To: design office
Subject: kick-off, palletizing robot arm for 100 kg

Our packing-line customers stack cartons and sacks by hand or with arms that are too large for their halls. They need a floor-mounted, four-axis palletizing robot arm that sets loads on pallets to either side of a conveyor.

**Work**
- Payload 100 kg at the tool face, for loads up to 600 x 400 mm.
- Reach 2,000 mm, from the turning axis to the tool's axis.
- At a radius of 1,400 mm the tool face works from 300 to 1,250 mm above the floor.
- The arm swings through at least 300°, and the load can be set down at any heading.
- 100°/s on the three axes that carry the load, 250°/s for turning it.
- The load stays level within 0.5° everywhere.
- Repeatability ±0.5 mm.

**Site**
- Dry, dusty hall, two shifts.
- Base with its connectors within 800 x 800 mm of floor.
- Mass at most 650 kg, so that the customer's usual truck can place it.
- 400 V three-phase supply. The controller and drives stand in a separate cabinet, which is not part of this job.
- Grippers mount to ISO 9409-1-100-6-M8. They need an 8 mm air line at 6 bar and an eight-core 24 V cable.

**Safety**
- If an axis overruns its range at full speed with full load, no main part of the arm may be damaged. Whatever gives way must be replaceable on site.

**Business**
- 150 arms a year.
- Works cost of the arm, without cabinet, at most €20,000.

Processes and suppliers are open. Please come back with a layout, the load cases behind it, and a verdict on each point above.

---

**Holding 100 kg two metres out**

1. **Load cases.** The payload weighs 981 N. At 2.0 m it tilts the waist with 1.96 kN m. Swinging at 100°/s (1.75 rad/s) it holds ½ × 100 × 2.0² × 1.75² = 610 J; with the arm I estimate 850 J.

2. **Rods keep the load level, not a motor.** A serial arm would carry a motor and reducer of about 40 kg at the elbow, which adds 40 × 9.81 × 0.8 × sin 75° = 300 N m at the shoulder. It would also need a fifth drive to hold the wrist against 981 × 0.27 = 265 N m. The cost aim decides against both. Two drives face each other on the shoulder axis: one swings the lower arm, the other turns a crank whose push rod moves the forearm's tail. Two more rods and a triangular plate level the wrist.

3. **Links of 800 mm.** The shoulder stands 240 mm ahead of the waist axis and the tool 270 mm ahead of the wrist, so the two links must span 1,490 mm. Links of 750 would stand at 167°. There the 280 mm crank at peak torque would load its rod with 4,900 / (0.28 × sin 167°) = 78 kN, more than its bearings' static 70 kN. Links of 800 need only 137.3°. The worst angle is then the folded one, 35°, with 30.5 kN.

**Drives and what they lift**

4. **Shoulder and crank share one drive.** The cost aim favours one motor, reducer and cover for both axes.

| Axis | Need | Drive gives |
|---|---|---|
| Shoulder | payload 981 × 0.8 × sin 75° = 760 N m; about 1,390 with the links | 12.7 × 171 × 0.8 = 1,740 N m rated, 4,900 peak |
| Crank | payload 981 × 0.8 = 785 N m; about 950 with the links | the same |
| Waist | acceleration only | 15 × 139.75 × 0.8 = 1,680 N m rated, 4,900 peak |
| Flange | 4.3 kg m² for a 600 x 400 load | 1.27 × 100 × 0.8 = 100 N m, so 250°/s in 0.2 s |

   At 100°/s the main motors turn at 2,850 rpm of their 3,000, and the waist's at 2,330 of 2,500.

5. **A spring cylinder unloads the shoulder.** A counterweight on a 280 mm lever would need 680 / (9.81 × 0.28 × sin 75°) = 256 kg, which breaks the mass limit. A spring of 12 mm wire hangs between the elbow and a lug 200 mm above the shoulder. At 75° forward it pulls about 3.4 kN on a 200 mm lever, or 680 N m. The drive then holds about 770 N m at worst, near 55° forward, where the spring gives less.

6. **The waist's middle belongs to the cables.** A motor on the axis would block it. The motor stands 170 mm off, and a 32:104 gear pair drives a hollow reducer of 43:1. The gears come before the reducer, so 0.2 mm of tooth play moves the tool only 0.2 / 130 / 43 × 2,000 = 0.07 mm. A crossed roller ring of 350 x 470 mm takes all tilt. The reducer therefore needs no main bearings, and a shim under its carrier keeps it from fighting the ring.

**Arms, rods and pivots**

7. **Aluminium for the two arms, iron for the other castings.** Lower arm and forearm are cored A356 castings. The forearm weighs about 18 kg; in ductile iron it would be 48, and every cycle would accelerate the difference. The base is grey iron. The turntable is ductile iron, because it takes the stops' blows. Twelve M12 screws join the near reducer to the lower arm and engage 30 mm of aluminium, 2.5 diameters.

8. **Push rod.** It is 45 mm thick with 37 mm necks. At 30.5 kN the weakest section, the eye's ring with 2 x 7.5 x 42 mm, bears 48 MPa on average, against a proof stress of 320. The ring's bending, the notch of its circlip groove and fatigue are still to be worked out. Its eyes hold full-complement roller bearings.

9. **Rear levelling rod, bowed by 60 mm.** At the rear stop, 42° back, a straight rod's centre line would pass 87 mm from the elbow axis, where the shaft's flange already has a radius of 70. Even an oval rod 42 mm deep, which overlaps flange and screw heads only with its thin edge, would have almost no gap. The bow costs stiffness. With about 305 N m at the wrist and the arm 40° back, the rod carries 305 / (0.28 × sin 20°) = 3.2 kN, and 3.2 kN × 60 mm bends its 42 x 25 oval at 44 MPa.

10. **Passive pivots.** Elbow and wrist turn on pairs of taper roller bearings. A ground spacer sets each pair's preload, and shims fill what is left under the flanges. The levelling rods and the balancer share one type of eye bearing, 3203.

**Running past the end of travel**

11. **Pins and pads are meant to give way, not castings.** One 30 mm steel pin in the base stops the waist at both ends, ±167°. A 25 mm pin is meant to stop the crank's upward swing, but is still too weak for it. Both are to be replaced after a crash, but the waist's sits in a blind hole and needs a thread to pull it by, which the model lacks. Five polyurethane pads of 450 J take the other ends, where I estimate 360 J at most from one axis. A shoulder motor still pushing at peak torque adds 4,900 × 0.02 / 0.155 = 630 J, so larger pads are needed before release.

**Cables through four moving joints**

12. **Trunk and conduits.** Below the turntable the trunk twists inside a greased hose. Over 1.06 m, 167° makes 158°/m; the cables bear 180. The wrist's bundle lies in conduit wherever it moves, clamped on both sides of each joint. The gripper plugs in on the wrist bracket, so no cable of the arm limits the flange.

**Making 150 a year**

- *Sand castings, then machining:* base, bearing ring, turntable, arms, crank, plate, rods, wrist bracket and reducer covers. Patterns suit this volume; permanent moulds for cored parts this large would not pay back. They ask for 1° of draft and 3 mm of stock on machined faces.
- *Turned from bar:* crank hub, bearing liner, pins, shafts, spacers, caps, adapters, cable tube, tool flange and piston. Journals and seal lands are ground.
- *Laser-cut sheet:* connector panel, floor plate, clip bracket and shims.
- *Routes of their own:* gears are hobbed and hardened; the balancer's eyes are milled, its tube sawn and honed, its spring coiled.
- *Sintered PA12:* cable guide and battery cover, with no tool to buy.
- *Bought:* motors with brakes and absolute encoders, reducers, bearings, seals, pads, connectors, lock nuts and screws.

**Order of assembly**

1. Press the stop pin into the base. Add the roller ring with its bearing ring.
2. Screw the waist reducer under the turntable, lay its shim on the base's deck, lower the turntable, and fit rim and carrier screws.
3. Add the cable tube and the waist motor.
4. Build crank, hub and push rod into the lower arm, and hoist it between the cheeks.
5. Push both reducers in from outside; add covers and motors.
6. Fit forearm, plate, wrist, levelling rods and, with the arm upright, the balancer.
7. Draw in the harness, close the base, grease, and zero the axes with gauge pins.

**Service**

- Grease plugs and nipples are reached from outside.
- The encoders' backup cell sits under its own cover on the panel, so the 400 V side stays shut.
- Four M20 threads in the base take eye bolts for lifting.

**Check against the brief**

| Target | Verdict |
|---|---|
| Payload 100 kg | Met by the static torques above; to be proved under load |
| Reach 2,000 mm | Met: 240 + 2 × 800 × sin 68.65° + 270 = 2,000 mm at the controller's limit of 137.3°, which still clears the buffer; 137° would miss it by 1 mm |
| 300 to 1,250 mm high at 1,400 mm | Met: from below 300 up to 1,430 |
| Swing 300°, any heading | Met: 330°, and the flange turns ±360° |
| 100 and 250°/s | Met by motor speed; the flange's is 250 / 6 × 100 = 4,170 rpm of 5,000 |
| Level within 0.5° | To be tested; I estimate that the bowed rod alone gives 0.33° with the arm fully back; the give of plate, front rod and bearings has to be added |
| ±0.5 mm | To be tested |
| Dusty hall, two shifts | Bearings and gear rooms are sealed; life to be tested |
| Base within 800 x 800 mm | Met: 640 wide, about 690 long with its sockets, which leaves 110 for the plugs |
| 650 kg | Met by estimate: 555 kg |
| Supply, air and cable | Met: three 400 V motors, an 8 mm hose with unions for 10 bar, and eight cores to a 30 V socket; the cabinet must supply the flange's 230 V |
| Gripper flange | Met in holes, 63 mm pilot and outside diameter, 125 mm. The zeroing hole in the rim lies midway between two M8 threads; in line with one, its drill point would run 1 mm into it |
| Overrun without damage | Missed at the crank's stop pin, which peak torque overloads, at the pads while a motor pushes, and at the waist's pin, which has no thread to pull it by; whether the waist's pin takes up 850 J and its grey iron socket outlasts it must be worked out; then all stops are to be tested |
| €20,000 | Not costed, so open until bought units and castings are quoted; the shared drives, four axes instead of five, and sand castings serve it |

Weak spots:
- The rear rod's bow costs levelling stiffness. This stays open: if the whole linkage gives more than 0.5°, the rod must be deeper.
- The trunk works at 88% of its permitted twist.

Another I don't accept: the crank's stop pin is too weak. Peak torque puts 4,900 / 0.117 = 42 kN on it, 31 mm from its boss. That is 1.3 kN m, against 0.90 at full yield, so at best it holds by strain hardening and stays bent. Before release the pin must be made strong enough to hold peak torque while it takes up the blow by bending, with boss, wall and crank strong enough to outlast it, and then tested. The model doesn't have this change yet: it still has the 25 mm crank pin.

design.py (build123d, millimetres) builds the pieces and their assembly, and ends with product, the parts list, where each made piece names the folder of its shop programs. Its other words: bodies: what moves as one, the first standing still; joins: how the copies of a body hold; joints: a tree, each at 0 in the pose drawn; flexible: thin and springy; stops: copies that meet at the end of a range; loops: pins that close a linkage; couples: gears, screws, belts and cables; springs: their two ends; cables: drawn only; order: each copy with the way it comes from, and how far; show: about six seconds of the product at work; stands: false if it is held, hung or bolted down; mounted: what a wall, door or bench holds; in_place: wound, tied or threaded where it sits; carries: the load of its use; yearly: how many are made in a year; spec: the ratings, loads, sizes and flows of such a product; turn: leaves its place by turning; drives: what moves each axis; tools: tool points with their payload; unit: two parts of one bought reducer or screw. Part 1 of 5:

FILE: design.py
"""Four-axis palletizing robot, 100 kg at 2,000 mm. The arm reaches toward -x;"near" is the -y side, "far" the +y side."""

import math
from collections import namedtuple
from functools import cache
from itertools import accumulate
from operator import mul

from build123d import *


# ---------------------------------------------------------------- axes and links
SHOULDER_X, SHOULDER_Z = -240, 530
LOWER_ARM, FOREARM, CRANK = 800, 800, 280  # between pivots; the forearm's tail is as long as the crank
WRIST_REACH, WRIST_DROP = 270, 98  # from the wrist pivot to the middle of the tool face
REAR_CORNER, REAR_ANGLE = 280, 30  # lower levelling loop
FRONT_CORNER, FRONT_ANGLE = 240, 140  # upper levelling loop
LUG_HEIGHT = 200  # the balancer's pin above the shoulder axis
BASE_TURN, LEAN, DIP = 6.4, 1.3, 8.1
WAIST_RANGE, LEAN_RANGE, DIP_RANGE = 165, (-40, 75), (-15, 100)  # the controller's limits
OVERRUN = 2  # degrees from a limit to its stop
FOLDED, STRETCHED = 28, 147  # the angles between the two arms at which their buffers are pressed to half

DRAFT = 1  # degrees, on all castings
STOCK = 3  # on cast faces that are machined
LEAD_IN = 0.5  # chamfer on seats, spigots and shaft ends
EDGE_BREAK = 0.4  # on the cut edges that a hand meets
PLAY = 0.04  # off the diameter of a spigot
WIDE_PLAY = 0.2  # on large spigots that are screwed down and have nothing to centre
PILOT_PLAY = 0.01  # at each of the waist's five pilots, which are ground to suit the measured bearing and reducer: 0.025 off centre in all, where the reducer has 0.03
SLIP = 0.015  # off a journal that is pushed home by hand and then clamped (ground to g6)
TIGHT = 0.03  # off the seat of a tapered bearing (N7), and on a liner that is pressed in
SNUG = 0.012  # on a journal that a bearing is pressed onto (ground to k5 or m5), and off the seat of a small ball bearing (K7)
PITCH = {3: 0.5, 4: 0.7, 5: 0.8, 6: 1, 8: 1.25, 10: 1.5, 12: 1.75, 16: 2, 20: 2.5}  # ISO 261, coarse
CLEAR = {3: 3.4, 4: 4.5, 5: 5.5, 6: 6.6, 8: 9, 10: 11, 12: 13.5, 16: 17.5}  # ISO 273, medium
HEAD = {3: 5.5, 4: 7, 5: 8.5, 6: 10, 8: 13, 10: 16, 12: 18, 16: 24}  # ISO 4762
COUNTERBORE = {6: 11, 8: 15, 10: 18, 12: 20, 16: 26}
SUNK_HEAD = 2.24  # diameters across the head of ISO 10642
DRILL_POINT, JIG_POINT = 140, 118
# Each dowel stands beside a pilot and only clocks its joint, so it is a diamond pin: its two lands bear along the bolt circle, and toward the pilot it has 0.12 of room each way
DOWEL, DOWEL_LENGTH, DOWEL_HEAD, DOWEL_LAND, DOWEL_WAIST = 10, 24, 9.95, 2, 7.5
DOWEL_SHANK = 10.02  # p6, pressed into a reamed H7
PLUG, PLUG_PITCH, PLUG_SEAT, PLUG_LENGTH = 10, 1, 16, 8  # grease plugs: DIN 908 at the inlets, DIN 906 at the outlets
NIPPLE, NIPPLE_THREAD = 6, 5.5  # grease nipples, DIN 71412 A
GREASE_WAY = 6
SHIM = 0.5  # the middle one of the thicknesses from which each shim is chosen at assembly
# A buffer is a polyurethane pad on a steel plate. Pressed to half, it takes 450 J and passes on 50 kN; with 100 kg at full speed the shoulder brings 360 J and the crank 330
BUFFER, BUFFER_WIDTH, BUFFER_HEIGHT, BUFFER_PLATE = 64, 34, 40, 4
BUFFER_SCREWS, BUFFER_THREAD = [(-19, 0), (19, 0)], 14
ZERO_PIN = 6  # each axis is zeroed with a gauge pin through two reamed holes
CORD, CORD_DEPTH, CORD_WIDTH = 3, 2.3, 4.15  # O-rings in a spigot, and their grooves
FACE_CORD, GLAND_DEPTH, GLAND_WIDTH = 2, 1.55, 2.7  # O-rings round a spigot, and their recess at the bore's mouth


def polar(length, angle):
    return length * math.cos(math.radians(angle)), length * math.sin(math.radians(angle))


def circle(diameter, count, start=0, at=(0, 0)):
    """The places on a bolt circle."""
    return [(at[0] + x, at[1] + y) for x, y in (polar(diameter / 2, start + 360 * k / count) for k in range(count))]


def swung(corners, angle, at=(0, 0)):
    """Corners (x, y, radius) of an outline, turned about the origin and then moved to that place."""
    cos, sin = polar(1, angle)
    return [(at[0] + x * cos - y * sin, at[1] + x * sin + y * cos, *radius) for x, y, *radius in corners]


def with_gland(d, z0, z1):
    """The steps of a bore with an O-ring's recess at its upper mouth."""
    return (d, z0, z1 - GLAND_DEPTH), (d + 2 * GLAND_WIDTH, z1 - GLAND_DEPTH, z1)


def up(z):
    return Plane.XY.offset(z)


def down(z):
    return Plane((0, 0, z), (1, 0, 0), (0, 0, -1))


def flank(side, distance, at=(0, 0)):
    """The plane at that distance from the middle that looks to the near (-1) or far (+1) side, with its origin at x, z."""
    return Plane((at[0], side * distance, at[1]), (1, 0, 0), (0, side, 0))


def girth(angle, distance, z):
    """The plane at that distance from the z axis and that height, which looks away from the axis."""
    return Plane((*polar(distance, angle), z), (0, 0, 1), (*polar(1, angle), 0))


def rim(angle, distance, y=0, at=(0, 0)):
    """The same about an axis along y through x, z; the angle runs from +x to +z."""
    x, z = polar(1, angle)
    return Plane((at[0], y, at[1]), (0, 1, 0), (x, 0, z)).offset(distance)


NEAR, FAR = -1, 1
ON_PLANE, UNDER_PLANE = (Align.CENTER, Align.CENTER, Align.MIN), (Align.CENTER, Align.CENTER, Align.MAX)
SHOULDER = SHOULDER_X, SHOULDER_Z
REAR_PIN, FRONT_PIN = polar(REAR_CORNER, REAR_ANGLE), polar(FRONT_CORNER, FRONT_ANGLE)
BRACKET_PIN = SHOULDER_X + REAR_PIN[0], SHOULDER_Z + REAR_PIN[1]
LUG_PIN = SHOULDER_X, SHOULDER_Z + LUG_HEIGHT

# A pattern of holes under a plane. kind: "drill" or "countersink" (through), "blind", "gauge" (the same, reamed to its end), "ream" or "tap" (blind), "tap through". seat: a counterbore's diameter and depth.
# spare: the pitches that the drill goes further than the tap.
Holes = namedtuple("Holes", "plane places kind d depth seat pitch spare", defaults=[None, None, 3])
# A turned shape: (diameter, from, to) steps outside and inside, grooves (floor diameter, from, to) in either, and corners with a larger chamfer.
Turned = namedtuple("Turned", "outside inside grooves inner_grooves bevels", defaults=[(), (), (), ()])
Bevel = namedtuple("Bevel", "d z size angle", defaults=[45])  # size: in radius; angle: to the axis
SEAL_NOSE, SEAL_ANGLE = {60: 2, 40: 1.6}, 25  # the cone with which a shaft of that diameter enters a lip seal (DIN 3760)
CORD_MOUTH, CORD_ANGLE = 1.2, 20  # the cone through which an O-ring enters its bore


def seal_nose(seal, z):
    return Bevel(seal.d, z, SEAL_NOSE[seal.d], SEAL_ANGLE)


# ---------------------------------------------------------------- bought units
Ball = namedtuple("Ball", "bore od width rows balls sealed")
EYE_BEARING = Ball(17, 40, 17.5, 2, 8, True)  # 3203-2RS
PUSH_BEARING = Ball(30, 55, 34, 2, 17, True)  # SL04 5006, with rollers in place of the balls
LOAD_BEARING = Ball(30, 62, 16, 1, 9, True)  # 6206-2RS, in the plane of the levelling rods
PLATE_BEARING = Ball(30, 55, 13, 1, 11, True)  # 6006-2RS
CRANK_BEARING = Ball(130, 165, 18, 1, 30, True)  # 61826-2RS
Taper = namedtuple("Taper", "bore od width cone cup corner roller count angle lean apex middle")
ELBOW_BEARING = Taper(50, 90, 21.75, 20, 17, 1.5, 9.4, 20, 15.996, 14.12, -127.99, 143.474)  # 30210
WRIST_BEARING = Taper(30, 55, 17, 17, 13, 1, 5.9, 19, 15.996, 14.064, -76.837, 87.448)  # 32006
Seal = namedtuple("Seal", "d od width")
ELBOW_SEAL, WRIST_SEAL, TUBE_SEAL = Seal(60, 90, 8), Seal(40, 55, 7), Seal(60, 80, 8)  # DIN 3760
WIPER = Seal(16, 26, 5)
Clip = namedtuple("Clip", "thick groove slot lug back gap")
EYE_CLIP, PUSH_CLIP = Clip(1.75, 42.5, 1.85, 5.8, 3.9, 7), Clip(2, 58, 2.15, 6.8, 5, 7.6)  # DIN 472
# A lock nut and its tab washer. slot: the width of the nut's slots and of the keyway; face: the diameter on which they bear; teeth and washer: the washer's diameter and thickness; keyway: its depth
Nut = namedtuple("Nut", "d pitch od thick slot face teeth washer keyway")
PIN_NUT, PUSH_NUT, PLATE_NUT = Nut(15, 1, 25, 5, 4, 21, 28, 1, 1.8), Nut(20, 1, 32, 6, 4, 26, 36, 1, 1.8), Nut(30, 1.5, 45, 7, 5, 38, 49, 1.25, 2.8)  # DIN 981 KM2, KM4, KM6 with DIN 5406 MB2, MB4, MB6
NUT_SLOT_DEPTH, NUT_CONE, WASHER_CONE, WASHER_TEETH = 2, 30, 25, 11
THREAD_END = 1.5  # past a lock nut
PUSH_WASHER = 21, 37, 3  # ISO 7089: bore, outside, thickness
# A split cable grommet: its hole, the wall, and the cables (x, y, diameter) that it grips
Grommet = namedtuple("Grommet", "way wall cables")
GROMMET_LIP, GROMMET_BARB = 3, 1.5
CONDUIT = 25.4  # corrugated polyurethane with a bore of 21, for bends down to a radius of 60; clips and grommet of 25 bite into its ribs
P_CLIP, P_CLIP_WIDTH, P_CLIP_BAND, P_CLIP_LINER, P_CLIP_SCREW_AT, P_CLIP_END = 25, 12, 0.8, 1.5, 20, 26  # DIN 3016
P_CLIP_AXIS, P_CLIP_GRIP = P_CLIP / 2 + P_CLIP_LINER + P_CLIP_BAND, 2 * P_CLIP_BAND + 0.2
HOSE, FITTING_HEIGHT = 8, 21  # air hose and grease drain, and the push-in fitting under the deck
UNION, UNION_PITCH, UNION_FRONT, UNION_BACK = 16, 1, 12, 27  # push-in bulkhead unions
TOOL_SOCKET, TOOL_SOCKET_PITCH, TOOL_SOCKET_BACK = 16, 1.5, 15  # M12, IEC 61076-2-101

# Servo motors. key: width, height, length. socket: thread of the two connectors; socket_at: their distance from the mounting face.
Servo = namedtuple("Servo", "frame flat core flange body cap length pilot pilot_length pcd screw shaft shaft_length key tap socket socket_at")
MAIN_SERVO = Servo(150, 76, 142, 14, 135, 120, 165, 130, 5, 165, 10, 28, 58, (8, 7, 40), 8, 23, 108)
WAIST_SERVO = Servo(124, 58, 126, 12, 270, 114, 298, 110, 5, 145, 8, 22, 57, (6, 6, 32), 8, 23, 240)
WRIST_SERVO = Servo(60, 38, 60, 7, 76, 56, 82, 50, 3, 70, 5, 14, 30, (5, 5, 16), 5, 12, 70)
KEY_END, SHAFT_SHOULDER = 4, 1  # from the end of a shaft to its key, and from its shoulder to the pilot
SOCKET_WALL, SOCKET_THREAD, PLUG_TAIL = 2.5, 8, 15

# Cycloidal reducers, measured from the output face toward the motor. pinion: the diameters of the input gear's sleeve and teeth.
Reducer = namedtuple("Reducer", "ratio carrier body rim rim_from rim_to spigot spigot_to pcd screws screw pilot pilot_length out_pcd out_screws out_screw pinion")
MAIN_REDUCER = Reducer(171, 180, 228, 270, 48, 76, 200, 86, 248, 16, 10, 100, 5, 136, 12, 12, (42, 24))
WRIST_REDUCER = Reducer(100, 92, 102, 130, 36, 54, 70, 60, 116, 6, 6, 40, 4, 78, 8, 6, (24, 14))
WAIST_REDUCER = Reducer(43, 230, 274, 320, 84, 106, 274, 111, 296, 16, 10, 120, 6, 190, 12, 12, None)  # hollow
OUTPUT_GRIP = 60  # of the screws through a main reducer's carrier

# ---------------------------------------------------------------- base
BASE, BASE_CORNER, BASE_TOP = 640, 80, 40
FOOT, FOOT_HEIGHT = 155, 10
ANCHOR_SQUARE, ANCHOR_STEP, ANCHOR_HOLE = 518, 48, 22
CONE_FOOT, NECK, NECK_Z = 520, 428, 180
BASE_WALL = 13
BOX_END, BOX_WIDTH, BOX_TOP = 322, 352, 170
WINDOW_WIDTH, WINDOW_HEIGHT, PANEL_Z, PASSAGE = 272, 76, 90, 220
FLOOR_PLATE, FLOOR_GAP = 2, 3  # closes the base between its feet, and carries the trunk's hose
FLOOR_HOLES = Holes(down(0), circle(548, 4, 45), "drill", CLEAR[6], FLOOR_PLATE)
FLOOR_TAPS = Holes(down(FOOT_HEIGHT), FLOOR_HOLES.places, "tap", 6, 13)
WELL, DECK_UNDER = 334, 125  # the waist reducer's well
RACE_BORE, RACE_OD, RACE_WIDTH, RACE_Z = 350, 470, 30, 226  # crossed roller ring
RACE_SPIGOT, RACE_SEAT, RACE_PCD, RACE_SCREWS, RACE_GRIP = 6, 404, 378, 16, 19
RACE_TOP = RACE_Z + RACE_WIDTH
# The roller ring alone sets the turntable's height. A shim, measured to suit, fills the gap between the deck and the reducer's carrier, which floats in its case
WAIST_OUTPUT, WAIST_FLOAT = RACE_TOP - WAIST_REDUCER.rim_to, 0.3
DECK_TOP = WAIST_OUTPUT - SHIM
PINCH = 0.25  # the bearing ring meets the outer race this much before it meets the turntable, so that its screws clamp the race
ANCHOR_HOLES = Holes(up(BASE_TOP), [p for k in range(4) for p in circle(2 * ANCHOR_STEP, 2, 135 + 90 * k, polar(ANCHOR_SQUARE / math.sqrt(2), 45 + 90 * k))], "drill", ANCHOR_HOLE, BASE_TOP + STOCK)
# The middle hole of each corner takes an eye bolt M20 (DIN 580, 1,200 kg), from which a spreader lifts the robot. It is built on an open stand, bolted down through its anchor holes.
LIFTING_TAPS = Holes(up(BASE_TOP), circle(ANCHOR_SQUARE * math.sqrt(2), 4, 45), "tap through", 20, BASE_TOP + STOCK)
LOCATING_HOLES = Holes(down(0), circle(636, 2, 45), "ream", 16, 18)  # for two pins in the floor
DOG_ANGLE, DOG_FROM, DOG_TO, DOG_TIP, DOG_BOTTOM = 140, 240, 276, (250, 264), 184
WAIST_PIN, WAIST_PIN_Z, WAIST_PIN_OUT, WAIST_PIN_IN, WAIST_PIN_KNURL = 30, 190, 58, 50, 20
WAIST_PIN_SEAT = girth(DOG_ANGLE + 180, NECK / 2, WAIST_PIN_Z)
WAIST_PIN_HOLE = Holes(WAIST_PIN_SEAT.offset(4), [(0, 0)], "blind", WAIST_PIN, WAIST_PIN_IN + 4)
WAIST_STOP_PIN = Turned([(WAIST_PIN + 0.05, -WAIST_PIN_IN, WAIST_PIN_KNURL - WAIST_PIN_IN), (WAIST_PIN - 0.1, WAIST_PIN_KNURL - WAIST_PIN_IN, WAIST_PIN_OUT)])
SOCKET_RIB, SOCKET_RIB_FROM, SOCKET_RIB_TOP = 70, 146, 214  # the metal round the pin's hole
RACE_TAPS = Holes(up(RACE_Z), circle(RACE_PCD, RACE_SCREWS, DOG_ANGLE + 180 / RACE_SCREWS), "tap", 10, 19)  # clear of the stop pin
DECK_HOLES = Holes(down(DECK_UNDER - STOCK), circle(WAIST_REDUCER.out_pcd, WAIST_REDUCER.out_screws), "drill", CLEAR[12], DECK_TOP - DECK_UNDER + 2 * STOCK, (COUNTERBORE[12], STOCK))
DECK_DOWEL = Holes(up(DECK_TOP), circle(WAIST_REDUCER.out_pcd, 1, 15), "ream", DOWEL, DOWEL_LENGTH / 2)
WAIST_OUTLET = polar(WAIST_REDUCER.out_pcd / 2, 45)  # the old grease leaves the reducer at its lowest point
DECK_DRAIN = Holes(DECK_HOLES.plane, [(WAIST_OUTLET[0], -WAIST_OUTLET[1])], "tap through", PLUG, DECK_HOLES.depth, (COUNTERBORE[12], STOCK), PLUG_PITCH)
WAIST_SHIM = WAIST_REDUCER.carrier, WAIST_REDUCER.pilot + 1
WAIST_SHIM_HOLES = Holes(up(SHIM), DECK_HOLES.places, "drill", CLEAR[12], SHIM), Holes(up(SHIM), [*DECK_DOWEL.places, WAIST_OUTLET], "drill", DOWEL + 1, SHIM)
ZERO_ANGLE, ZERO_Z, ZERO_LUG, ZERO_LUG_BOTTOM = 105, 215, (219, 243, -12, 12), 208  # a lug under the bearing ring, which passes over the stop pin
NECK_ZERO = Holes(girth(ZERO_ANGLE, NECK / 2, ZERO_Z), [(0, 0)], "gauge", ZERO_PIN, 10)

# Connector panel and battery board
PANEL_FACE = Plane((BOX_END - (PANEL_Z - FOOT_HEIGHT) * math.tan(math.radians(DRAFT)), 0, PANEL_Z), (0, 1, 0), (math.cos(math.radians(DRAFT)), 0, math.sin(math.radians(DRAFT))))
PANEL_WIDTH, PANEL_HEIGHT, PANEL, PANEL_CORNER = 320, 108, 6, 8
PANEL_SCREWS = [(x, y) for x in (-150, 0, 150) for y in (-46, 46)]
PANEL_TAPS = Holes(PANEL_FACE, PANEL_SCREWS, "tap through", 6, BASE_WALL + 2)
# Rectangular connectors of size 10B, locked by a lever at each end. cables: the diameters that the clamp behind it grips, at the places of INLET_CABLES
Inlet = namedtuple("Inlet", "at contacts cables")
INLETS = Inlet(-112, (3, 7), (12, 12, 12, 9)), Inlet(-36, (6, 7), (7, 7, 7, 7, 7))
INLET_CUTOUT, INLET_FLANGE, INLET_PITCH, INLET_LEVERS = (36, 65), (44, 93), (32, 83), 57
INLET_FLANGE_THICK, INLET_BACK, INLET_CLAMP = 4, -16, (-42, -50)
INLET_CABLES = (-8, 12), (-8, -12), (8, -12), (8, 12), (0, 0)
INLET_SCREWS = [(a * INLET_PITCH[0] / 2, b * INLET_PITCH[1] / 2) for a in (-1, 1) for b in (-1, 1)]
BOARD_AT, BOARD_SIZE, BOARD, BOARD_PITCH, STANDOFF = (92, -8), (84, 60), 1.6, (74, 50), 12
BOARD_SCREWS = [(a * BOARD_PITCH[0] / 2, b * BOARD_PITCH[1] / 2) for a in (-1, 1) for b in (-1, 1)]
BOARD_HOLE, CELL_AT, CELL_PEGS, PEG_HOLE = 3.2, (-25, -11), [(2.75, 6), (49.2, -6)], 2.6  # the cell's holder: its plus pin, and its pegs from there
BOARD_PLUGS = [(x, 18) for x in (-22.5, -7.5, 7.5, 22.5)]
EARTH_AT, BASE_EARTH_AT, LUG_PALM, LOCK_WASHER = (-74, -24), (-145, 0), 1.5, 0.6  # each lug lies on bare metal
BASE_EARTH_TAP = Holes(PANEL_FACE, [BASE_EARTH_AT], "tap through", 5, BASE_WALL + 2)
PANEL_HOLES = Holes(up(PANEL), PANEL_SCREWS, "drill", CLEAR[6], PANEL)
PANEL_BOARD_HOLES = Holes(up(PANEL), swung(BOARD_SCREWS, 0, BOARD_AT), "drill", CLEAR[3], PANEL)
PANEL_INLET_TAPS = Holes(up(PANEL), [(inlet.at + x, y) for inlet in INLETS for x, y in INLET_SCREWS], "tap through", 4, PANEL)
PANEL_EARTH_TAP = Holes(up(PANEL), [EARTH_AT], "tap through", 5, PANEL)
PANEL_UNION_TAPS = Holes(up(PANEL), [(20, -20), (20, 20)], "tap through", UNION, PANEL, pitch=UNION_PITCH)  # the tool's air, and the waist's grease drain
# The board stands on the panel's outside, under a cover of its own, so that the cell is changed with the base shut
BATTERY_BOX, BATTERY_BOX_HEIGHT, BATTERY_WALL = (94, 86), 39, 3
BATTERY_COVER_HOLES = Holes(up(BATTERY_WALL), circle(96, 2, 90), "drill", CLEAR[4], BATTERY_WALL)
PANEL_COVER_TAPS = Holes(up(PANEL), swung(BATTERY_COVER_HOLES.places, 0, (BOARD_AT[0], 0)), "tap through", 4, PANEL)
BATTERY_GROMMET = Grommet(12, PANEL, [(x, y, 2.5) for x, y in circle(5, 4, 135)])
PANEL_LEAD_HOLE = Holes(up(PANEL), [(BOARD_AT[0], 29)], "drill", BATTERY_GROMMET.way, PANEL)

# ---------------------------------------------------------------- waist
TABLE, TABLE_CROWN, TABLE_DOME, TABLE_UNDER = 556, 305, 6500, 270
CEILING = 286  # of the gear room
RIM_PCD, RIM_SCREWS, RIM_BOTTOM, POCKET_WIDTH, POCKET_TOP = 528, 24, 238, 52, 255
RIM_START = 142.5  # the dog fills this pocket, and a dowel in its screw's place clocks the ring to the turntable
RING_SKIRT, RING_LIP, RING_BOTTOM, RING_SEAT = 492, 436, 216, 257
RING_TOP = TABLE_UNDER - PINCH
RING_HOLES = Holes(down(POCKET_TOP), circle(RIM_PCD, RIM_SCREWS, -RIM_START)[1:], "drill", CLEAR[10], TABLE_UNDER - POCKET_TOP + STOCK, (COUNTERBORE[10], RING_SEAT - POCKET_TOP))
RIM_TAPS = Holes(down(TABLE_UNDER), RING_HOLES.places, "tap", 10, 19.5)
RING_DOWEL = Holes(up(RING_TOP), circle(RIM_PCD, 1, RIM_START), "ream", DOWEL, DOWEL_LENGTH / 2)
TABLE_DOWEL = Holes(down(TABLE_UNDER), circle(RIM_PCD, 1, -RIM_START), "ream", DOWEL, DOWEL_LENGTH / 2 + 1)
RING_NIPPLE = Holes(girth(45, TABLE / 2, RACE_Z + RACE_WIDTH / 2 + 3), [(0, 0)], "tap", NIPPLE, 8)  # through a rib to the groove round the outer race
RING_GREASE_WAY = RING_NIPPLE._replace(kind="drill", d=NIPPLE - PITCH[NIPPLE], depth=(TABLE - RACE_OD) / 2)
RING_ZERO = Holes(girth(ZERO_ANGLE, RING_SKIRT / 2, ZERO_Z), [(0, 0)], "gauge", ZERO_PIN, RING_SKIRT / 2 - ZERO_LUG[0])
MODULE, PINION_TEETH, GEAR_TEETH, BACKLASH = 2.5, 32, 104, 0.1
MOTOR_ANGLE = 60
MOTOR_AT = polar(MODULE * (PINION_TEETH + GEAR_TEETH) / 2, MOTOR_ANGLE)
MOTOR_BOSS, MOTOR_BOSS_TOP = 210, 310
MOTOR_BORE, PINION_FLOOR = 96, 261  # the pinion's pocket is closed below, to hold the grease
RACE_RELIEF = 380, 40, 1  # middle diameter, width and depth of the clearance over the inner race
ADAPTER, ADAPTER_HEIGHT = 164, 20
ADAPTER_SPIGOT, ADAPTER_BORE = 10, 88
CASE_TAPS = Holes(down(RACE_TOP), circle(WAIST_REDUCER.pcd, WAIST_REDUCER.screws, -MOTOR_ANGLE)[1:], "tap", 10, 21)  # none under the pinion
MOTOR_TAPS = Holes(up(MOTOR_BOSS_TOP), circle(WAIST_SERVO.pcd, 4, MOTOR_ANGLE + 45, MOTOR_AT), "tap", 8, 15)
GREASE_IN = 166, 7
TABLE_PORT = Holes(up(TABLE_CROWN), [GREASE_IN], "tap through", PLUG, TABLE_CROWN - CEILING + 1, (PLUG_SEAT, 6), PLUG_PITCH)
TUBE_WAY = 64
GEAR_Z, GEAR_WIDTH, GEAR_BORE, GEAR_PCD, GEAR_SCREWS, GEAR_GRIP = 264, 18, 76, 102, 6, 9
GEAR_HOLES = Holes(up(GEAR_WIDTH), circle(GEAR_PCD, GEAR_SCREWS), "drill", CLEAR[8], GEAR_WIDTH, (COUNTERBORE[8], GEAR_WIDTH - GEAR_GRIP))
GEAR_WINDOWS = Holes(up(GEAR_WIDTH), circle(180, GEAR_SCREWS, 30), "drill", 25, GEAR_WIDTH)  # let the grease through
PINION_WIDTH, PINION_HUB, PINION_DROP = 20, 40, 10  # its teeth reach below the end of the motor's shaft
PINION_LENGTH = PINION_DROP + WAIST_SERVO.shaft_length - WAIST_SERVO.pilot_length - SHAFT_SHOULDER
TUBE_BORE, TUBE_FLANGE, TUBE_FLANGE_THICK, TUBE_PCD, TUBE_LENGTH = 52, 96, 8, 80, 158
TUBE_HOLES = Holes(down(-TUBE_FLANGE_THICK), circle(TUBE_PCD, 4), "drill", CLEAR[6], TUBE_FLANGE_THICK)
TUBE_PILOT, TUBE_O_RING = 16, 7  # its length in the reducer's carrier, and the middle of its groove
CABLE_TUBE = Turned([(TUBE_FLANGE, -TUBE_FLANGE_THICK, 0), (TUBE_WAY - PLAY, 0, TUBE_PILOT), (TUBE_SEAL.d, TUBE_PILOT, TUBE_LENGTH)], [(TUBE_BORE, -TUBE_FLANGE_THICK, TUBE_LENGTH)],
                    [(TUBE_WAY - 2 * CORD_DEPTH, TUBE_O_RING - CORD_WIDTH / 2, TUBE_O_RING + CORD_WIDTH / 2)], bevels=[seal_nose(TUBE_SEAL, TUBE_LENGTH)])
WAIST_ADAPTER = Turned([(MOTOR_BORE - PLAY, -ADAPTER_SPIGOT, 0), (ADAPTER, 0, ADAPTER_HEIGHT)], [(ADAPTER_BORE, -ADAPTER_SPIGOT, ADAPTER_HEIGHT - 7), *with_gland(WAIST_SERVO.pilot, ADAPTER_HEIGHT - 7, ADAPTER_HEIGHT)])
ADAPTER_HOLES = Holes(up(ADAPTER_HEIGHT), circle(WAIST_SERVO.pcd, 4, 45), "drill", CLEAR[8], ADAPTER_HEIGHT)

# ---------------------------------------------------------------- shoulder
CHEEK, CHEEK_IN, CHEEK_OUT, CHEEK_WEB = 294, 118, 193, 134
PLATFORM_UNDER, PLATFORM_TOP, PLATFORM_FRONT = 274, 288, -304
TABLE_BLEND = 6  # where rim, cheeks and bracket grow out of platform and table
BRACKET_OUT, BRACKET_WEB, BRACKET_BOSS, BRACKET_FACE, BRACKET_END = 140, 131, 115, 145, 64
LUG, LUG_IN, LUG_FACE = 80, 174, 196
CABLE_WAY, CABLE_WAY_AT = 44, (-125, 352)
CHEEK_GROMMET = Grommet(CABLE_WAY, BRACKET_OUT - CHEEK_IN, ((7, 0, 12), (-7, 0, 7)))
OUTPUT_FACE = 100  # of both reducers, from the middle
CHEEK_SEAT, COVER_SEAT = OUTPUT_FACE + MAIN_REDUCER.rim_from, OUTPUT_FACE + MAIN_REDUCER.rim_to
COVER, COVER_BOSS, MOTOR_FACE = 272, 220, 225
COVER_FLANGE, COVER_HEIGHT = CHEEK_OUT - COVER_SEAT, MOTOR_FACE - COVER_SEAT
COVER_ROOM = 22
REDUCER_COVER = Turned([(COVER - 0.2, 0, COVER_FLANGE), (COVER_BOSS, COVER_FLANGE, COVER_HEIGHT)], [(MAIN_REDUCER.spigot, 0, 12), (190, 12, COVER_ROOM), *with_gland(MAIN_SERVO.pilot, COVER_ROOM, COVER_HEIGHT)],
                       bevels=[Bevel(COVER_BOSS, COVER_HEIGHT, 3), Bevel(MAIN_REDUCER.spigot, 0, CORD_MOUTH, CORD_ANGLE)])
COVER_HOLES = Holes(up(COVER_FLANGE), circle(MAIN_REDUCER.pcd, MAIN_REDUCER.screws), "drill", CLEAR[10], COVER_FLANGE)
COVER_TAPS = Holes(up(COVER_HEIGHT), circle(MAIN_SERVO.pcd, 4, 45), "tap", 10, 19)
COVER_PORT = Holes(up(COVER_HEIGHT), circle(176, 1, 90), "tap through", PLUG, COVER_HEIGHT - COVER_ROOM, (PLUG_SEAT, 4), PLUG_PITCH)
CHEEK_TAPS = {side: Holes(flank(side, CHEEK_SEAT, SHOULDER), COVER_HOLES.places, "tap", 10, 22.5) for side in (NEAR, FAR)}
# The shoulder's stops: a block behind each reducer. The near ear's lug meets its buffer from below, the far ear's from above
BLOCK_AT, BLOCK_IN, BLOCK_OUT, BLOCK_BUFFER, BLOCK_THICK = 155, 71, 160, 90, {NEAR: 28, FAR: 60}
STOP_FACE = 36  # from the level of the axis to each buffer's face
SHOULDER_STOPS = {NEAR: LEAN_RANGE[1] + OVERRUN, FAR: LEAN_RANGE[0] - OVERRUN}
BLOCK_SEATS = {side: Plane((SHOULDER_X + BLOCK_AT, side * BLOCK_BUFFER, SHOULDER_Z + side * (STOP_FACE - BUFFER_HEIGHT)), (1, 0, 0), (0, 0, side)) for side in (NEAR, FAR)}
BLOCK_TAPS = Holes(-BLOCK_SEATS[NEAR].offset(-BLOCK_THICK[NEAR]), BUFFER_SCREWS, "tap through", 6, BLOCK_THICK[NEAR]), Holes(BLOCK_SEATS[FAR], BUFFER_SCREWS, "tap", 6, BUFFER_THREAD)
ARM_ZERO_AT, CRANK_ZERO_AT = (-6, -158), (174, -42)  # from the shoulder axis, with the arm upright and the crank level
CHEEK_ZERO = Holes(flank(NEAR, CHEEK_WEB, SHOULDER), [ARM_ZERO_AT], "gauge", ZERO_PIN, CHEEK_WEB - CHEEK_IN + 1)
BRACKET_ZERO = Holes(flank(NEAR, BRACKET_OUT, SHOULDER), [CRANK_ZERO_AT], "gauge", ZERO_PIN, BRACKET_OUT - CHEEK_IN + 1)

# ---------------------------------------------------------------- lower arm and crank
ARM_SIDE, ARM_FOOT_DEPTH, ARM_TOP_DEPTH = 65, 206, 124
ARM_WALL = 12


def arm_half(z):
    """Half the lower arm's depth at that height over the shoulder axis."""
    return (ARM_FOOT_DEPTH + (ARM_TOP_DEPTH - ARM_FOOT_DEPTH) * z / LOWER_ARM) / 2


EAR, SLOT, FAR_EAR = 240, 45, 97
SLOT_FRONT, FORK_FRONT = 128, 752  # where the front wall begins and ends
SLOT_REAR, THICK_FOOT = 268, 330  # where the rear wall begins, and up to where the side walls are as thick as at the slot
RECESS = 59  # the floor of the cables' way in the near ear
EAR_LUG, EAR_LUG_SIDE = 188, 108  # how far the stop lugs reach from the axis and from the middle
GUSSETS, GUSSET, GUSSET_TOP = (-52, 0, 52), 11, 318
FORK, PAD, PAD_FROM, TOP_EAR = 55, 75, 668, 140
ELBOW_BORE, ELBOW_FLANGE, ELBOW_PCD, ELBOW_SCREWS = 60, 12, 120, 8
ELBOW_RELIEF, ELBOW_RELIEF_DEPTH = 74, 6  # at the far bore's mouth, where the boring tool runs out
OUTPUT_PLACES, OUTPUT_DOWEL = circle(MAIN_REDUCER.out_pcd, MAIN_REDUCER.out_screws), circle(MAIN_REDUCER.out_pcd, 1, 15)
EAR_TAPS = Holes(flank(NEAR, OUTPUT_FACE), OUTPUT_PLACES, "tap", 12, 33, spare=2)  # the screws engage 2.5 diameters: the aluminium's thread bears 96 kN, more than they do
EAR_DOWEL = Holes(flank(NEAR, OUTPUT_FACE), OUTPUT_DOWEL, "ream", DOWEL, DOWEL_LENGTH / 2)
# The old grease leaves each main reducer by its output face: through the near ear, and through the hub and the crank
OUTLET_AT, OUTLET_ANGLE, DRAIN_DEPTH = 57, 315, 16
EAR_OUTLET = Holes(flank(NEAR, OUTPUT_FACE), [polar(OUTLET_AT, OUTLET_ANGLE)], "blind", GREASE_WAY, DRAIN_DEPTH)
EAR_DRAIN = Holes(rim(OUTLET_ANGLE, EAR / 2, DRAIN_DEPTH - OUTPUT_FACE), [(0, 0)], "tap", PLUG, PLUG_LENGTH + 3, pitch=PLUG_PITCH)
EAR_DRAIN_WAY = EAR_DRAIN._replace(kind="blind", d=PLUG - PLUG_PITCH, depth=EAR / 2 - OUTLET_AT + 1)
EAR_ZERO = Holes(flank(NEAR, EAR_LUG_SIDE), [ARM_ZERO_AT], "gauge", ZERO_PIN, 10)
# The crank's bearing is fast on its hub and floats in a steel liner, which is pressed to its flange and screwed into the far ear.
LINER, LINER_LENGTH = 175, 55
LINER_FLANGE, LINER_FLANGE_THICK, LINER_SEAT, LINER_PCD = 210, 6, 22, 192
BEARING_LINER = Turned([(LINER + TIGHT, -LINER_LENGTH, -LINER_FLANGE_THICK), (LINER_FLANGE - 1, -LINER_FLANGE_THICK, 0)],
                       [(CRANK_BEARING.od + PLAY, -LINER_LENGTH, LINER_SEAT - LINER_LENGTH), (CRANK_BEARING.od + 2, LINER_SEAT - LINER_LENGTH, 0)])
LINER_HOLES = Holes(up(0), circle(LINER_PCD, 6), "countersink", CLEAR[6], LINER_FLANGE_THICK, (SUNK_HEAD * 6, 0))
LINER_TAPS = Holes(flank(FAR, FAR_EAR - LINER_FLANGE_THICK), LINER_HOLES.places, "tap", 6, 16)
PAD_TAPS = {side: Holes(flank(side, PAD, (0, LOWER_ARM)), circle(ELBOW_PCD, ELBOW_SCREWS), "tap through", 8, PAD - ARM_SIDE + ARM_WALL) for side in (NEAR, FAR)}
CRANK_HUB, CRANK_NEAR, CRANK_FAR, CRANK_EYE = 138, 26, 43, 64
CRANK_WEB_NEAR, CRANK_WEB_FAR = 24, 4
CRANK_ROOT, CRANK_BELLY = 56, (165, -12, 60)  # the circles that the web's underside touches
CRANK_PILOT, CRANK_PCD, CRANK_SCREWS, HUB_GRIP = 50, 100, 6, 34
PUSH_SEAT, CRANK_PIN_END, TAIL_PIN_END = 25, 20, 46  # the faces that the push rod's pins are clamped on
CRANK_TAPS = Holes(flank(FAR, CRANK_FAR), circle(CRANK_PCD, CRANK_SCREWS, 45), "tap", 16, 30)
CRANK_DOWELS = Holes(flank(FAR, CRANK_FAR), circle(CRANK_PCD, 2, 15), "ream", DOWEL, DOWEL_LENGTH / 2)
HUB_TURN = 120  # of the far reducer's carrier, so that its outlet lies below the axis and clear of the crank's heel
CRANK_OUTLET = EAR_OUTLET._replace(plane=flank(FAR, CRANK_FAR), places=swung(EAR_OUTLET.places, HUB_TURN))
CRANK_DRAIN = EAR_DRAIN._replace(plane=rim(-HUB_TURN - OUTLET_ANGLE, CRANK_HUB / 2, CRANK_FAR - DRAIN_DEPTH), depth=PLUG_LENGTH + 2)
CRANK_ZERO = Holes(flank(NEAR, CRANK_WEB_NEAR), [CRANK_ZERO_AT], "gauge", ZERO_PIN, 10)
HUB_LENGTH, HUB_FLANGE = OUTPUT_FACE - CRANK_FAR, 160
DRIVE_HUB = Turned([(CRANK_PILOT - PLAY, -8, 0), (CRANK_BEARING.bore + SNUG, 0, CRANK_BEARING.width), (CRANK_HUB, CRANK_BEARING.width, 21), (HUB_FLANGE, 21, HUB_LENGTH)], [(36, -8, HUB_LENGTH - 6), (MAIN_REDUCER.pilot, HUB_LENGTH - 6, HUB_LENGTH)])
HUB_HOLES = Holes(up(HUB_LENGTH), CRANK_TAPS.places, "drill", CLEAR[16], HUB_LENGTH, (COUNTERBORE[16], HUB_LENGTH - HUB_GRIP))
HUB_TAPS = Holes(up(HUB_LENGTH), OUTPUT_PLACES, "tap", 12, 24)
HUB_DOWEL = Holes(up(HUB_LENGTH), swung(OUTPUT_DOWEL, HUB_TURN), "ream", DOWEL, DOWEL_LENGTH / 2)
HUB_OUTLET = Holes(up(HUB_LENGTH), CRANK_OUTLET.places, "drill", GREASE_WAY, HUB_LENGTH)
HUB_CRANK_DOWELS = Holes(down(0), [(x, -y) for x, y in CRANK_DOWELS.places], "ream", DOWEL, DOWEL_LENGTH / 2 + 1)
# The crank's buffers: its underside comes down on one on the turntable's post, and its eye meets one on a bridge in the lower arm's slot
CRANK_UNDER = math.degrees(math.atan2(CRANK_BELLY[1], CRANK_BELLY[0]) - math.asin((CRANK_BELLY[2] - CRANK_ROOT) / math.hypot(*CRANK_BELLY[:2])))
POST_SLOPE, POST_AT, POST_NEAR, POST_FAR = CRANK_UNDER + DIP_RANGE[0] - OVERRUN, 148, 30, 10
POST_TOP, = swung([(POST_AT, -CRANK_ROOT - BUFFER_HEIGHT)], POST_SLOPE, SHOULDER)
POST_TAPS = Holes(Plane((POST_TOP[0], BUFFER_WIDTH / 2 + 1 - POST_NEAR, POST_TOP[1])).rotated((0, -POST_SLOPE, 0)), BUFFER_SCREWS, "tap", 6, BUFFER_THREAD)
ARM_BUFFER_Y, BRIDGE, BRIDGE_BOTTOM = 9, 24, 216
BRIDGE_TAPS = Holes(rim(0, -CRANK_EYE / 2 - BUFFER_HEIGHT / 2, ARM_BUFFER_Y, polar(CRANK, 90 - FOLDED)), BUFFER_SCREWS, "tap through", 6, BRIDGE)
# On its way up, a heel on the crank's hub meets a steel pin in a wall beside that post, whatever the lean and 9 degrees before the wrist would touch the forearm.
CRANK_STOP, HEEL_REACH, HEEL_FAR = DIP_RANGE[1] + OVERRUN, 122, 40
STOP_PIN, STOP_PIN_ANGLE, STOP_PIN_Y, STOP_PIN_TIP = 25, -6, 29, 112
STOP_BOSS, STOP_BOSS_FROM, STOP_BOSS_TO, STOP_WALL_NEAR, STOP_WALL_FAR, STOP_WALL_ROOM = 50, 148, 192, 8, 38, 135
STOP_PIN_HOLE = Holes(rim(STOP_PIN_ANGLE, STOP_BOSS_TO, STOP_PIN_Y, SHOULDER), [(0, 0)], "gauge", STOP_PIN, STOP_BOSS_TO - STOP_BOSS_FROM + 2)
CRANK_STOP_PIN = Turned([(STOP_PIN + TIGHT, STOP_PIN_TIP - STOP_BOSS_TO, 0)])

# ---------------------------------------------------------------- elbow, forearm and plate
BEAM_SIDE, HEAD_SIDE, LOBE, NOSE, TAIL = 42, 52, 116, 96, 70
HEAD_SEAM = [(-6, 199, 2), (-9, 206, 5)]  # where the beam's top meets the head
BEAM_WALL, TAIL_FROM, TAIL_NEAR = 8, 118, 24
BEAM_WINDOW, BEAM_WINDOWS_AT = 44, (-650, -420)  # for the core's prints, round because the beam is twisted at every swing
ELBOW_CONE, WRIST_CONE = 43, 34  # the backs of the inner rings, from the middle
ELBOW_CUP, WRIST_CUP = ELBOW_CONE - ELBOW_BEARING.width, WRIST_CONE - WRIST_BEARING.width
ELBOW_SHOULDER, WRIST_SHOULDER = 79, 48  # between the outer rings
# A nipple feeds each pair of taper bearings from the middle; the seals' lips point outward and let the old grease out
FOREARM_NIPPLES = [Holes(rim(285, LOBE / 2 + 2), [(0, 0)], "tap", NIPPLE, 8), Holes(rim(255, NOSE / 2, at=(-FOREARM, 0)), [(0, 0)], "tap", NIPPLE, 8)]
FOREARM_GREASE_WAYS = [holes._replace(kind="drill", d=NIPPLE - PITCH[NIPPLE], depth=25) for holes in FOREARM_NIPPLES]
# A slanted bulkhead closes the lower arm's box under the fork. It carries the buffer that the tail's underside meets
BULKHEAD, BULKHEAD_SEAT, BULKHEAD_WINDOW = 14, 2, 36
BULKHEAD_FROM = LOBE / 2 + BUFFER_HEIGHT / 2 + BULKHEAD_SEAT
BULKHEAD_SLOPE = math.degrees(math.asin((LOBE - TAIL) / 2 / CRANK)) + 90 - STRETCHED
BULKHEAD_PRINT, BULKHEAD_BUFFER = (rim(BULKHEAD_SLOPE + 90, 0, y, at) for y, at in zip((0, ARM_BUFFER_Y), swung([(105, -BULKHEAD_FROM), (175, BULKHEAD_SEAT - BULKHEAD_FROM)], BULKHEAD_SLOPE, (0, LOWER_ARM))))
BULKHEAD_TAPS = Holes(BULKHEAD_BUFFER, BUFFER_SCREWS, "tap through", 6, BULKHEAD + BULKHEAD_SEAT + 4)
PLATE_BACK, PLATE_WEB, PLATE_RIB, PLATE_FACE = 111, 125, 130, 133
PLATE_HUB, PLATE_HUB_IN, PLATE_HUB_OUT, PLATE_BOSS = 90, 90, 135, 48
BOSS_BLEND = 16  # where the plate's web runs into its bosses, and the front rod into its eyes
PLATE_SEATS, PLATE_SHOULDER = (PLATE_HUB_IN + LOAD_BEARING.width, 116), 50
PLATE_NUT_AT = PLATE_SEATS[1] + PLATE_BEARING.width
PLATE_CAP, PLATE_CAP_HEIGHT = 52, 9  # over the hub's end
PLATE_CAP_SKIRT = PLATE_BEARING.od + 0.15
FLANGE_FACE = PAD + ELBOW_FLANGE
# Four screws draw the stub onto the shaft's end and clamp both inner rings on their spacer; the shim then fills the gap under the stub's flange
ELBOW_SHIM = TOP_EAR, ELBOW_BORE + 1
ELBOW_SHIM_HOLES = Holes(up(SHIM), PAD_TAPS[FAR].places, "drill", CLEAR[8], SHIM)
SHAFT_END, STUB_FLOOR, STUB_BODY, STUB_SHOULDER, TIE_PCD = 90, 92, 64, 136, 36
SHAFT_TIE_TAPS = Holes(down(-SHAFT_END), circle(TIE_PCD, 4), "tap", 6, 17)
STUB_TIE_HOLES = Holes(up(STUB_SHOULDER), SHAFT_TIE_TAPS.places, "drill", CLEAR[6], STUB_SHOULDER - STUB_FLOOR)
ELBOW_SHAFT = Turned(
    [(ELBOW_BEARING.bore - SLIP, -SHAFT_END, ELBOW_CONE), (ELBOW_BORE - PLAY, ELBOW_CONE, PAD), (TOP_EAR, PAD, FLANGE_FACE), (37, FLANGE_FACE, PLATE_HUB_IN), (PLATE_BEARING.bore + SNUG, PLATE_HUB_IN, PLATE_NUT_AT - 1), (PLATE_NUT.d, PLATE_NUT_AT - 1, PLATE_NUT_AT + 11)],
    grooves=[(PLATE_NUT.d - 2.3, PLATE_NUT_AT - 2, PLATE_NUT_AT + 1)], bevels=[Bevel(ELBOW_BEARING.bore, -SHAFT_END, 2), seal_nose(ELBOW_SEAL, ELBOW_CONE)],
)


def cone_spacer(bearing, cone, od, land):
    """Ground to the length that sets the preload. Its collar rests in the land between the outer rings until the shaft's lead-in lifts it."""
    half = cone - bearing.cone
    return Turned([(od, -half, -4), (land - 2, -4, 4), (od, 4, half)], [(bearing.bore + 0.5, -half, half)])


FLANGE_HOLES = Holes(up(FLANGE_FACE), PAD_TAPS[NEAR].places, "drill", CLEAR[8], ELBOW_FLANGE, (COUNTERBORE[8], 6))
ELBOW_SPACER = cone_spacer(ELBOW_BEARING, ELBOW_CONE, 58, ELBOW_SHOULDER)
PLATE_SPACER = Turned([(37, 0, PLATE_SEATS[1] - PLATE_SEATS[0])], [(PLATE_BEARING.bore + 0.5, 0, PLATE_SEATS[1] - PLATE_SEATS[0])])  # ground to the width of the hub's shoulder

# ---------------------------------------------------------------- rods and pins
# A rod's eye: the bearing lies against a lip on the outboard side, and a circlip holds it from the inboard side.
Eye = namedtuple("Eye", "od width lip lip_bore bearing clip")
ROD_EYE, PUSH_EYE, BALANCER_EYE = Eye(53, 26, 3, 34, EYE_BEARING, EYE_CLIP), Eye(70, 42, 3, 42, PUSH_BEARING, PUSH_CLIP), Eye(70, 26, 3, 34, EYE_BEARING, EYE_CLIP)
ROD_Y, PUSH_Y, BALANCER_Y = 95, 48, 158  # their middle planes, from the arm's
REAR_ROD, REAR_ROD_THICK, ROD_BOW, BOW_RADIUS, BOW_LENGTH = 42, 25, 60, 110, 50  # an oval that is deep in the plane of the bow
FRONT_ROD, FRONT_ROD_WEB, FRONT_ROD_FLANGE = 30, 14, 8
PUSH_ROD, PUSH_NECK = 45, 37
PIN_HEAD, PIN_HEAD_THICK, WRIST_HEAD_THICK, PUSH_HEAD, PUSH_HEAD_THICK = 30, 4, 8, 37, 5
PIN_FLATS = 27  # for the spanner that holds a pin while its nut is turned
SPANNER_HOLES = Holes(up(PUSH_HEAD_THICK), circle(24, 2, 60), "blind", 4.2, PUSH_HEAD_THICK)  # the push rod's pins are held with a face spanner
RELIEF = 2  # at the end of a thread
ROD_BEARING_OUT, PUSH_BEARING_OUT, BALANCER_BEARING_OUT = (y + eye.width / 2 - eye.lip for y, eye in ((ROD_Y, ROD_EYE), (PUSH_Y, PUSH_EYE), (BALANCER_Y, BALANCER_EYE)))
WRIST_BOSS_IN, WRIST_BOSS_OUT = 45, 75
# Every pin is pushed in by hand; its nut clamps inner ring, spacers and boss against its head. A tab washer in the pin's keyway is then bent into one of the nut's slots.
PIN_GAP, PIN_PAD = 5, 33  # from an inner ring to the faced pad behind the plate, the bracket or the lug, and that pad's diameter
ROD_PAD, LUG_PAD = ROD_BEARING_OUT + PIN_GAP, BALANCER_BEARING_OUT + PIN_GAP
NUT_GAP = 5  # a spacer brings each nut out of its eye, where a hook spanner reaches it


def pin(head, head_thick, bearing, grip, nut, short=RELIEF + 1):
    """A pin whose head bears on z = 0. grip: from there to the tab washer; the shank ends short of it."""
    end = short - grip
    return Turned([(nut.d, -grip - nut.washer - nut.thick - THREAD_END, end), (bearing.bore - SLIP, end, 0), (head, 0, head_thick)], grooves=[(nut.d - 1.5, end - RELIEF, end)])


def lock_seat(shape, nut):
    """The plane on which a pin's tab washer bears. It looks to the thread's end, and the keyway lies at its +x."""
    return down(shape.outside[0][1] + THREAD_END + nut.thick + nut.washer)


PLATE_PIN = pin(PIN_HEAD, PIN_HEAD_THICK, EYE_BEARING, PLATE_FACE - ROD_BEARING_OUT + EYE_BEARING.width + NUT_GAP, PIN_NUT)
BRACKET_PIVOT = pin(PIN_HEAD, PIN_HEAD_THICK, EYE_BEARING, BRACKET_FACE - ROD_BEARING_OUT + EYE_BEARING.width + NUT_GAP, PIN_NUT)
WRIST_PIN = pin(PIN_HEAD, WRIST_HEAD_THICK, EYE_BEARING, ROD_BEARING_OUT - WRIST_BOSS_IN, PIN_NUT)
CRANK_PIN, TAIL_PIN = (pin(PUSH_HEAD, PUSH_HEAD_THICK, PUSH_BEARING, PUSH_BEARING_OUT + end + PUSH_WASHER[2], PUSH_NUT, PUSH_WASHER[2] + 1) for end in (CRANK_PIN_END, TAIL_PIN_END))
ROD_GAP, PUSH_GAP = ROD_BEARING_OUT - EYE_BEARING.width - WRIST_BOSS_OUT, PUSH_BEARING_OUT - PUSH_BEARING.width - PUSH_SEAT
ROD_SPACER = Turned([(24, 0, ROD_GAP)], [(EYE_BEARING.bore + 0.5, 0, ROD_GAP)])
PIN_SPACER = Turned([(24, 0, 1), (PIN_PAD, 1, PIN_GAP)], [(EYE_BEARING.bore + 0.5, 0, PIN_GAP)])  # the eye's lip centres it
NUT_SPACER = Turned([(24, 0, NUT_GAP)], [(EYE_BEARING.bore + 0.5, 0, NUT_GAP)])
PUSH_SPACER = Turned([(38, 0, PUSH_GAP)], [(PUSH_BEARING.bore + 0.5, 0, PUSH_GAP)])

# ---------------------------------------------------------------- balancer
BALANCER, BALANCER_WALL, BALANCER_END = 130, 4, 494  # drawn tube; its lower end from the elbow axis
EYE_NECK, EYE_NECK_WIDTH, CAP_FLANGE, BOTTOM_CAP_LENGTH = 65, 32, 10, 15
BALANCER_BORE = BALANCER - 2 * BALANCER_WALL + 0.2  # honed
CAP_SPIGOT = BALANCER_BORE - WIDE_PLAY
TUBE_FROM, TUBE_TO = EYE_NECK + CAP_FLANGE, BALANCER_END - CAP_FLANGE
TOP_CAP_LENGTH, TOP_CAP_GRIP, CAP_SCREWS, CAP_SCREW_AT = 30, 16, 6, 10
PISTON_ROD, ROD_FROM, ROD_TO, PISTON_AT, PISTON_THICK, ROD_THREAD = 16, 45, 501, 476, 16, 34  # from the lower pin
ROD_GROUND, ROD_CHROME = 15.93, 0.02  # between its threads the rod is ground, and then plated up to 16 f7
ROD_LENGTH = ROD_TO - ROD_FROM
ROD_SHAPE = Turned([(PISTON_ROD, 0, ROD_THREAD), (ROD_GROUND, ROD_THREAD, ROD_LENGTH - ROD_THREAD), (PISTON_ROD, ROD_LENGTH - ROD_THREAD, ROD_LENGTH)])
SPRING_OD, SPRING_WIRE, SPRING_COILS, SPRING_FREE = 118, 12, 10, 373
SPRING_PILOT, SPRING_PILOT_LENGTH = SPRING_OD - 2 * SPRING_WIRE - 1, 8  # on piston and bottom cap
GUIDE_RING, GUIDE_RING_THICK, PISTON_PLAY = 9.7, 1.5, 0.6
BUSH_OD, BUSH_LENGTH, BUSH_FLANGE, BUSH_FLANGE_THICK = 22, 16, 28, 3
TOP_CAP = Turned([(CAP_SPIGOT, -TOP_CAP_LENGTH, -CAP_FLANGE), (BALANCER, -CAP_FLANGE, 0)], [(COUNTERBORE[16], -TOP_CAP_LENGTH, -TOP_CAP_GRIP), (CLEAR[16], -TOP_CAP_GRIP, 0)])
BUSH_SEAT = BOTTOM_CAP_LENGTH + SPRING_PILOT_LENGTH
BOTTOM_CAP = Turned([(BALANCER, 0, CAP_FLANGE), (CAP_SPIGOT, CAP_FLANGE, BOTTOM_CAP_LENGTH), (SPRING_PILOT, BOTTOM_CAP_LENGTH, BUSH_SEAT)], [(WIPER.od, 0, WIPER.width), (BUSH_OD, WIPER.width, BUSH_SEAT)])
GUIDE_GROOVE = BALANCER_BORE - 2 * GUIDE_RING_THICK, (PISTON_THICK - GUIDE_RING) / 2, (PISTON_THICK + GUIDE_RING) / 2
PISTON = Turned([(SPRING_PILOT, -SPRING_PILOT_LENGTH, 0), (BALANCER_BORE - PISTON_PLAY, 0, PISTON_THICK)], grooves=[GUIDE_GROOVE])
PISTON_TAP = Holes(up(PISTON_THICK), [(0, 0)], "tap through", PISTON_ROD, PISTON_THICK + SPRING_PILOT_LENGTH)
PISTON_VENTS = Holes(up(PISTON_THICK), circle(50, 2), "drill", 8, PISTON_THICK + SPRING_PILOT_LENGTH)
CAP_VENT = Holes(up(0), [(35, 0)], "drill", 5, TOP_CAP_LENGTH)
CAP_TAPS = [Holes(Plane((*polar(CAP_SPIGOT / 2, a), -CAP_FLANGE - CAP_SCREW_AT), (0, 0, 1), (*polar(1, a), 0)), [(0, 0)], "tap", 8, 15) for a in range(30, 360, 360 // CAP_SCREWS)]
TUBE_CROSS_HOLES = [Holes(Plane((*polar(BALANCER / 2, a), -CAP_SCREW_AT), (0, 0, 1), (*polar(1, a), 0)), [(0, 0)], "drill", CLEAR[8], BALANCER_WALL + 1) for a in range(30, 360, 360 // CAP_SCREWS)]
EYE_TAP = Holes(up(EYE_NECK), [(0, 0)], "tap", PISTON_ROD, 24)
STUB_JOURNAL, STUB_NUT_AT = BALANCER_BEARING_OUT - EYE_BEARING.width, BALANCER_BEARING_OUT + NUT_GAP
STUB_THREAD = STUB_NUT_AT - RELIEF - 1, STUB_NUT_AT + PIN_NUT.washer + PIN_NUT.thick + THREAD_END
BALANCER_STUB = Turned(
    [(ELBOW_BORE - PLAY, ELBOW_CONE, PAD + SHIM), (TOP_EAR, PAD + SHIM, FLANGE_FACE), (STUB_BODY, FLANGE_FACE, STUB_SHOULDER), (24, STUB_SHOULDER, STUB_JOURNAL), (EYE_BEARING.bore - SLIP, STUB_JOURNAL, STUB_THREAD[0]), (PIN_NUT.d, *STUB_THREAD)],
    [(ELBOW_BEARING.bore - SLIP + PLAY, ELBOW_CONE, STUB_FLOOR)],
    [(PIN_NUT.d - 1.5, STUB_THREAD[0], STUB_THREAD[0] + RELIEF)], bevels=[seal_nose(ELBOW_SEAL, ELBOW_CONE)],
)

# ---------------------------------------------------------------- wrist
CUP, CUP_IN, CUP_BOTTOM, CUP_RIM = 160, 134, -70, -14
CUP_AT = -WRIST_REACH, 0
WRIST_IN, WRIST_OUT, WRIST_FACE, WRIST_BOSS = 45, 57, 58, 100
WRIST_TIE = [(-63, -32, 11)]  # joins the side plates
TIE_HOLE = Holes(rim(135, WRIST_TIE[0][2], -27, WRIST_TIE[0][:2]), [(0, 0)], "blind", 5, 6)
# The flange is zeroed with a gauge that plugs into two holes of a pad on the cup, and into one in the flange's rim.
GAUGE_PAD, GAUGE_PAD_AT, GAUGE_PAD_FACE = 18, -264, CUP / 2 + 3
GAUGE_HOLES = Holes(flank(NEAR, GAUGE_PAD_FACE), [(GAUGE_PAD_AT, z) for z in (-36, -56)], "gauge", 5, 8)
WRIST_OUTPUT = -74  # the reducer's output face
CUP_SEAT, WRIST_COVER_SEAT = WRIST_OUTPUT + WRIST_REDUCER.rim_from, WRIST_OUTPUT + WRIST_REDUCER.rim_to
CUP_ROOM = WRIST_REDUCER.rim + 1
CUP_TAPS = Holes(down(CUP_BOTTOM), circle(WRIST_REDUCER.pcd, WRIST_REDUCER.screws, 0, CUP_AT), "tap through", 6, CUP_SEAT - CUP_BOTTOM)
WRIST_CAP, WRIST_CAP_THICK, WRIST_CAP_PCD = 92, 6.5, 58
# The shaft bottoms in the near cap. The far middle screw clamps both inner rings on their spacer, and a shim then fills the gap under each cap's flange
WRIST_SHAFT_END, CAP_FLOOR = 52, 53
WRIST_SHIM = WRIST_CAP, WRIST_SEAL.d + 1
WRIST_SHIM_HOLES = Holes(up(SHIM), circle(WRIST_CAP_PCD, 4), "drill", CLEAR[6], SHIM)
WRIST_TAPS = {side: Holes(flank(side, WRIST_FACE), WRIST_SHIM_HOLES.places, "tap through", 6, WRIST_FACE - WRIST_IN) for side in (NEAR, FAR)}
CAP_FACE = WRIST_FACE + SHIM + WRIST_CAP_THICK
PIVOT_CAP = Turned([(WRIST_SEAL.d - PLAY, WRIST_CONE, WRIST_FACE + SHIM), (WRIST_CAP, WRIST_FACE + SHIM, CAP_FACE)], [(WRIST_BEARING.bore - SLIP + PLAY, WRIST_CONE, CAP_FLOOR), (CLEAR[8], CAP_FLOOR, CAP_FACE)],
                   bevels=[seal_nose(WRIST_SEAL, WRIST_CONE)])
PIVOT_CAP_HOLES = Holes(up(CAP_FACE), WRIST_TAPS[NEAR].places, "countersink", CLEAR[6], WRIST_CAP_THICK, (SUNK_HEAD * 6, 0))
PIVOT_CAP_MIDDLE = Holes(up(CAP_FACE), [(0, 0)], "countersink", CLEAR[8], WRIST_CAP_THICK, (SUNK_HEAD * 8, 0))
WRIST_SHAFT = Turned([(WRIST_BEARING.bore - SLIP, -WRIST_SHAFT_END, CAP_FLOOR)], bevels=[Bevel(WRIST_BEARING.bore, -WRIST_SHAFT_END, 2)])
WRIST_SHAFT_TAPS = [Holes(plane, [(0, 0)], "tap", 8, 21) for plane in (up(CAP_FLOOR), down(-WRIST_SHAFT_END))]
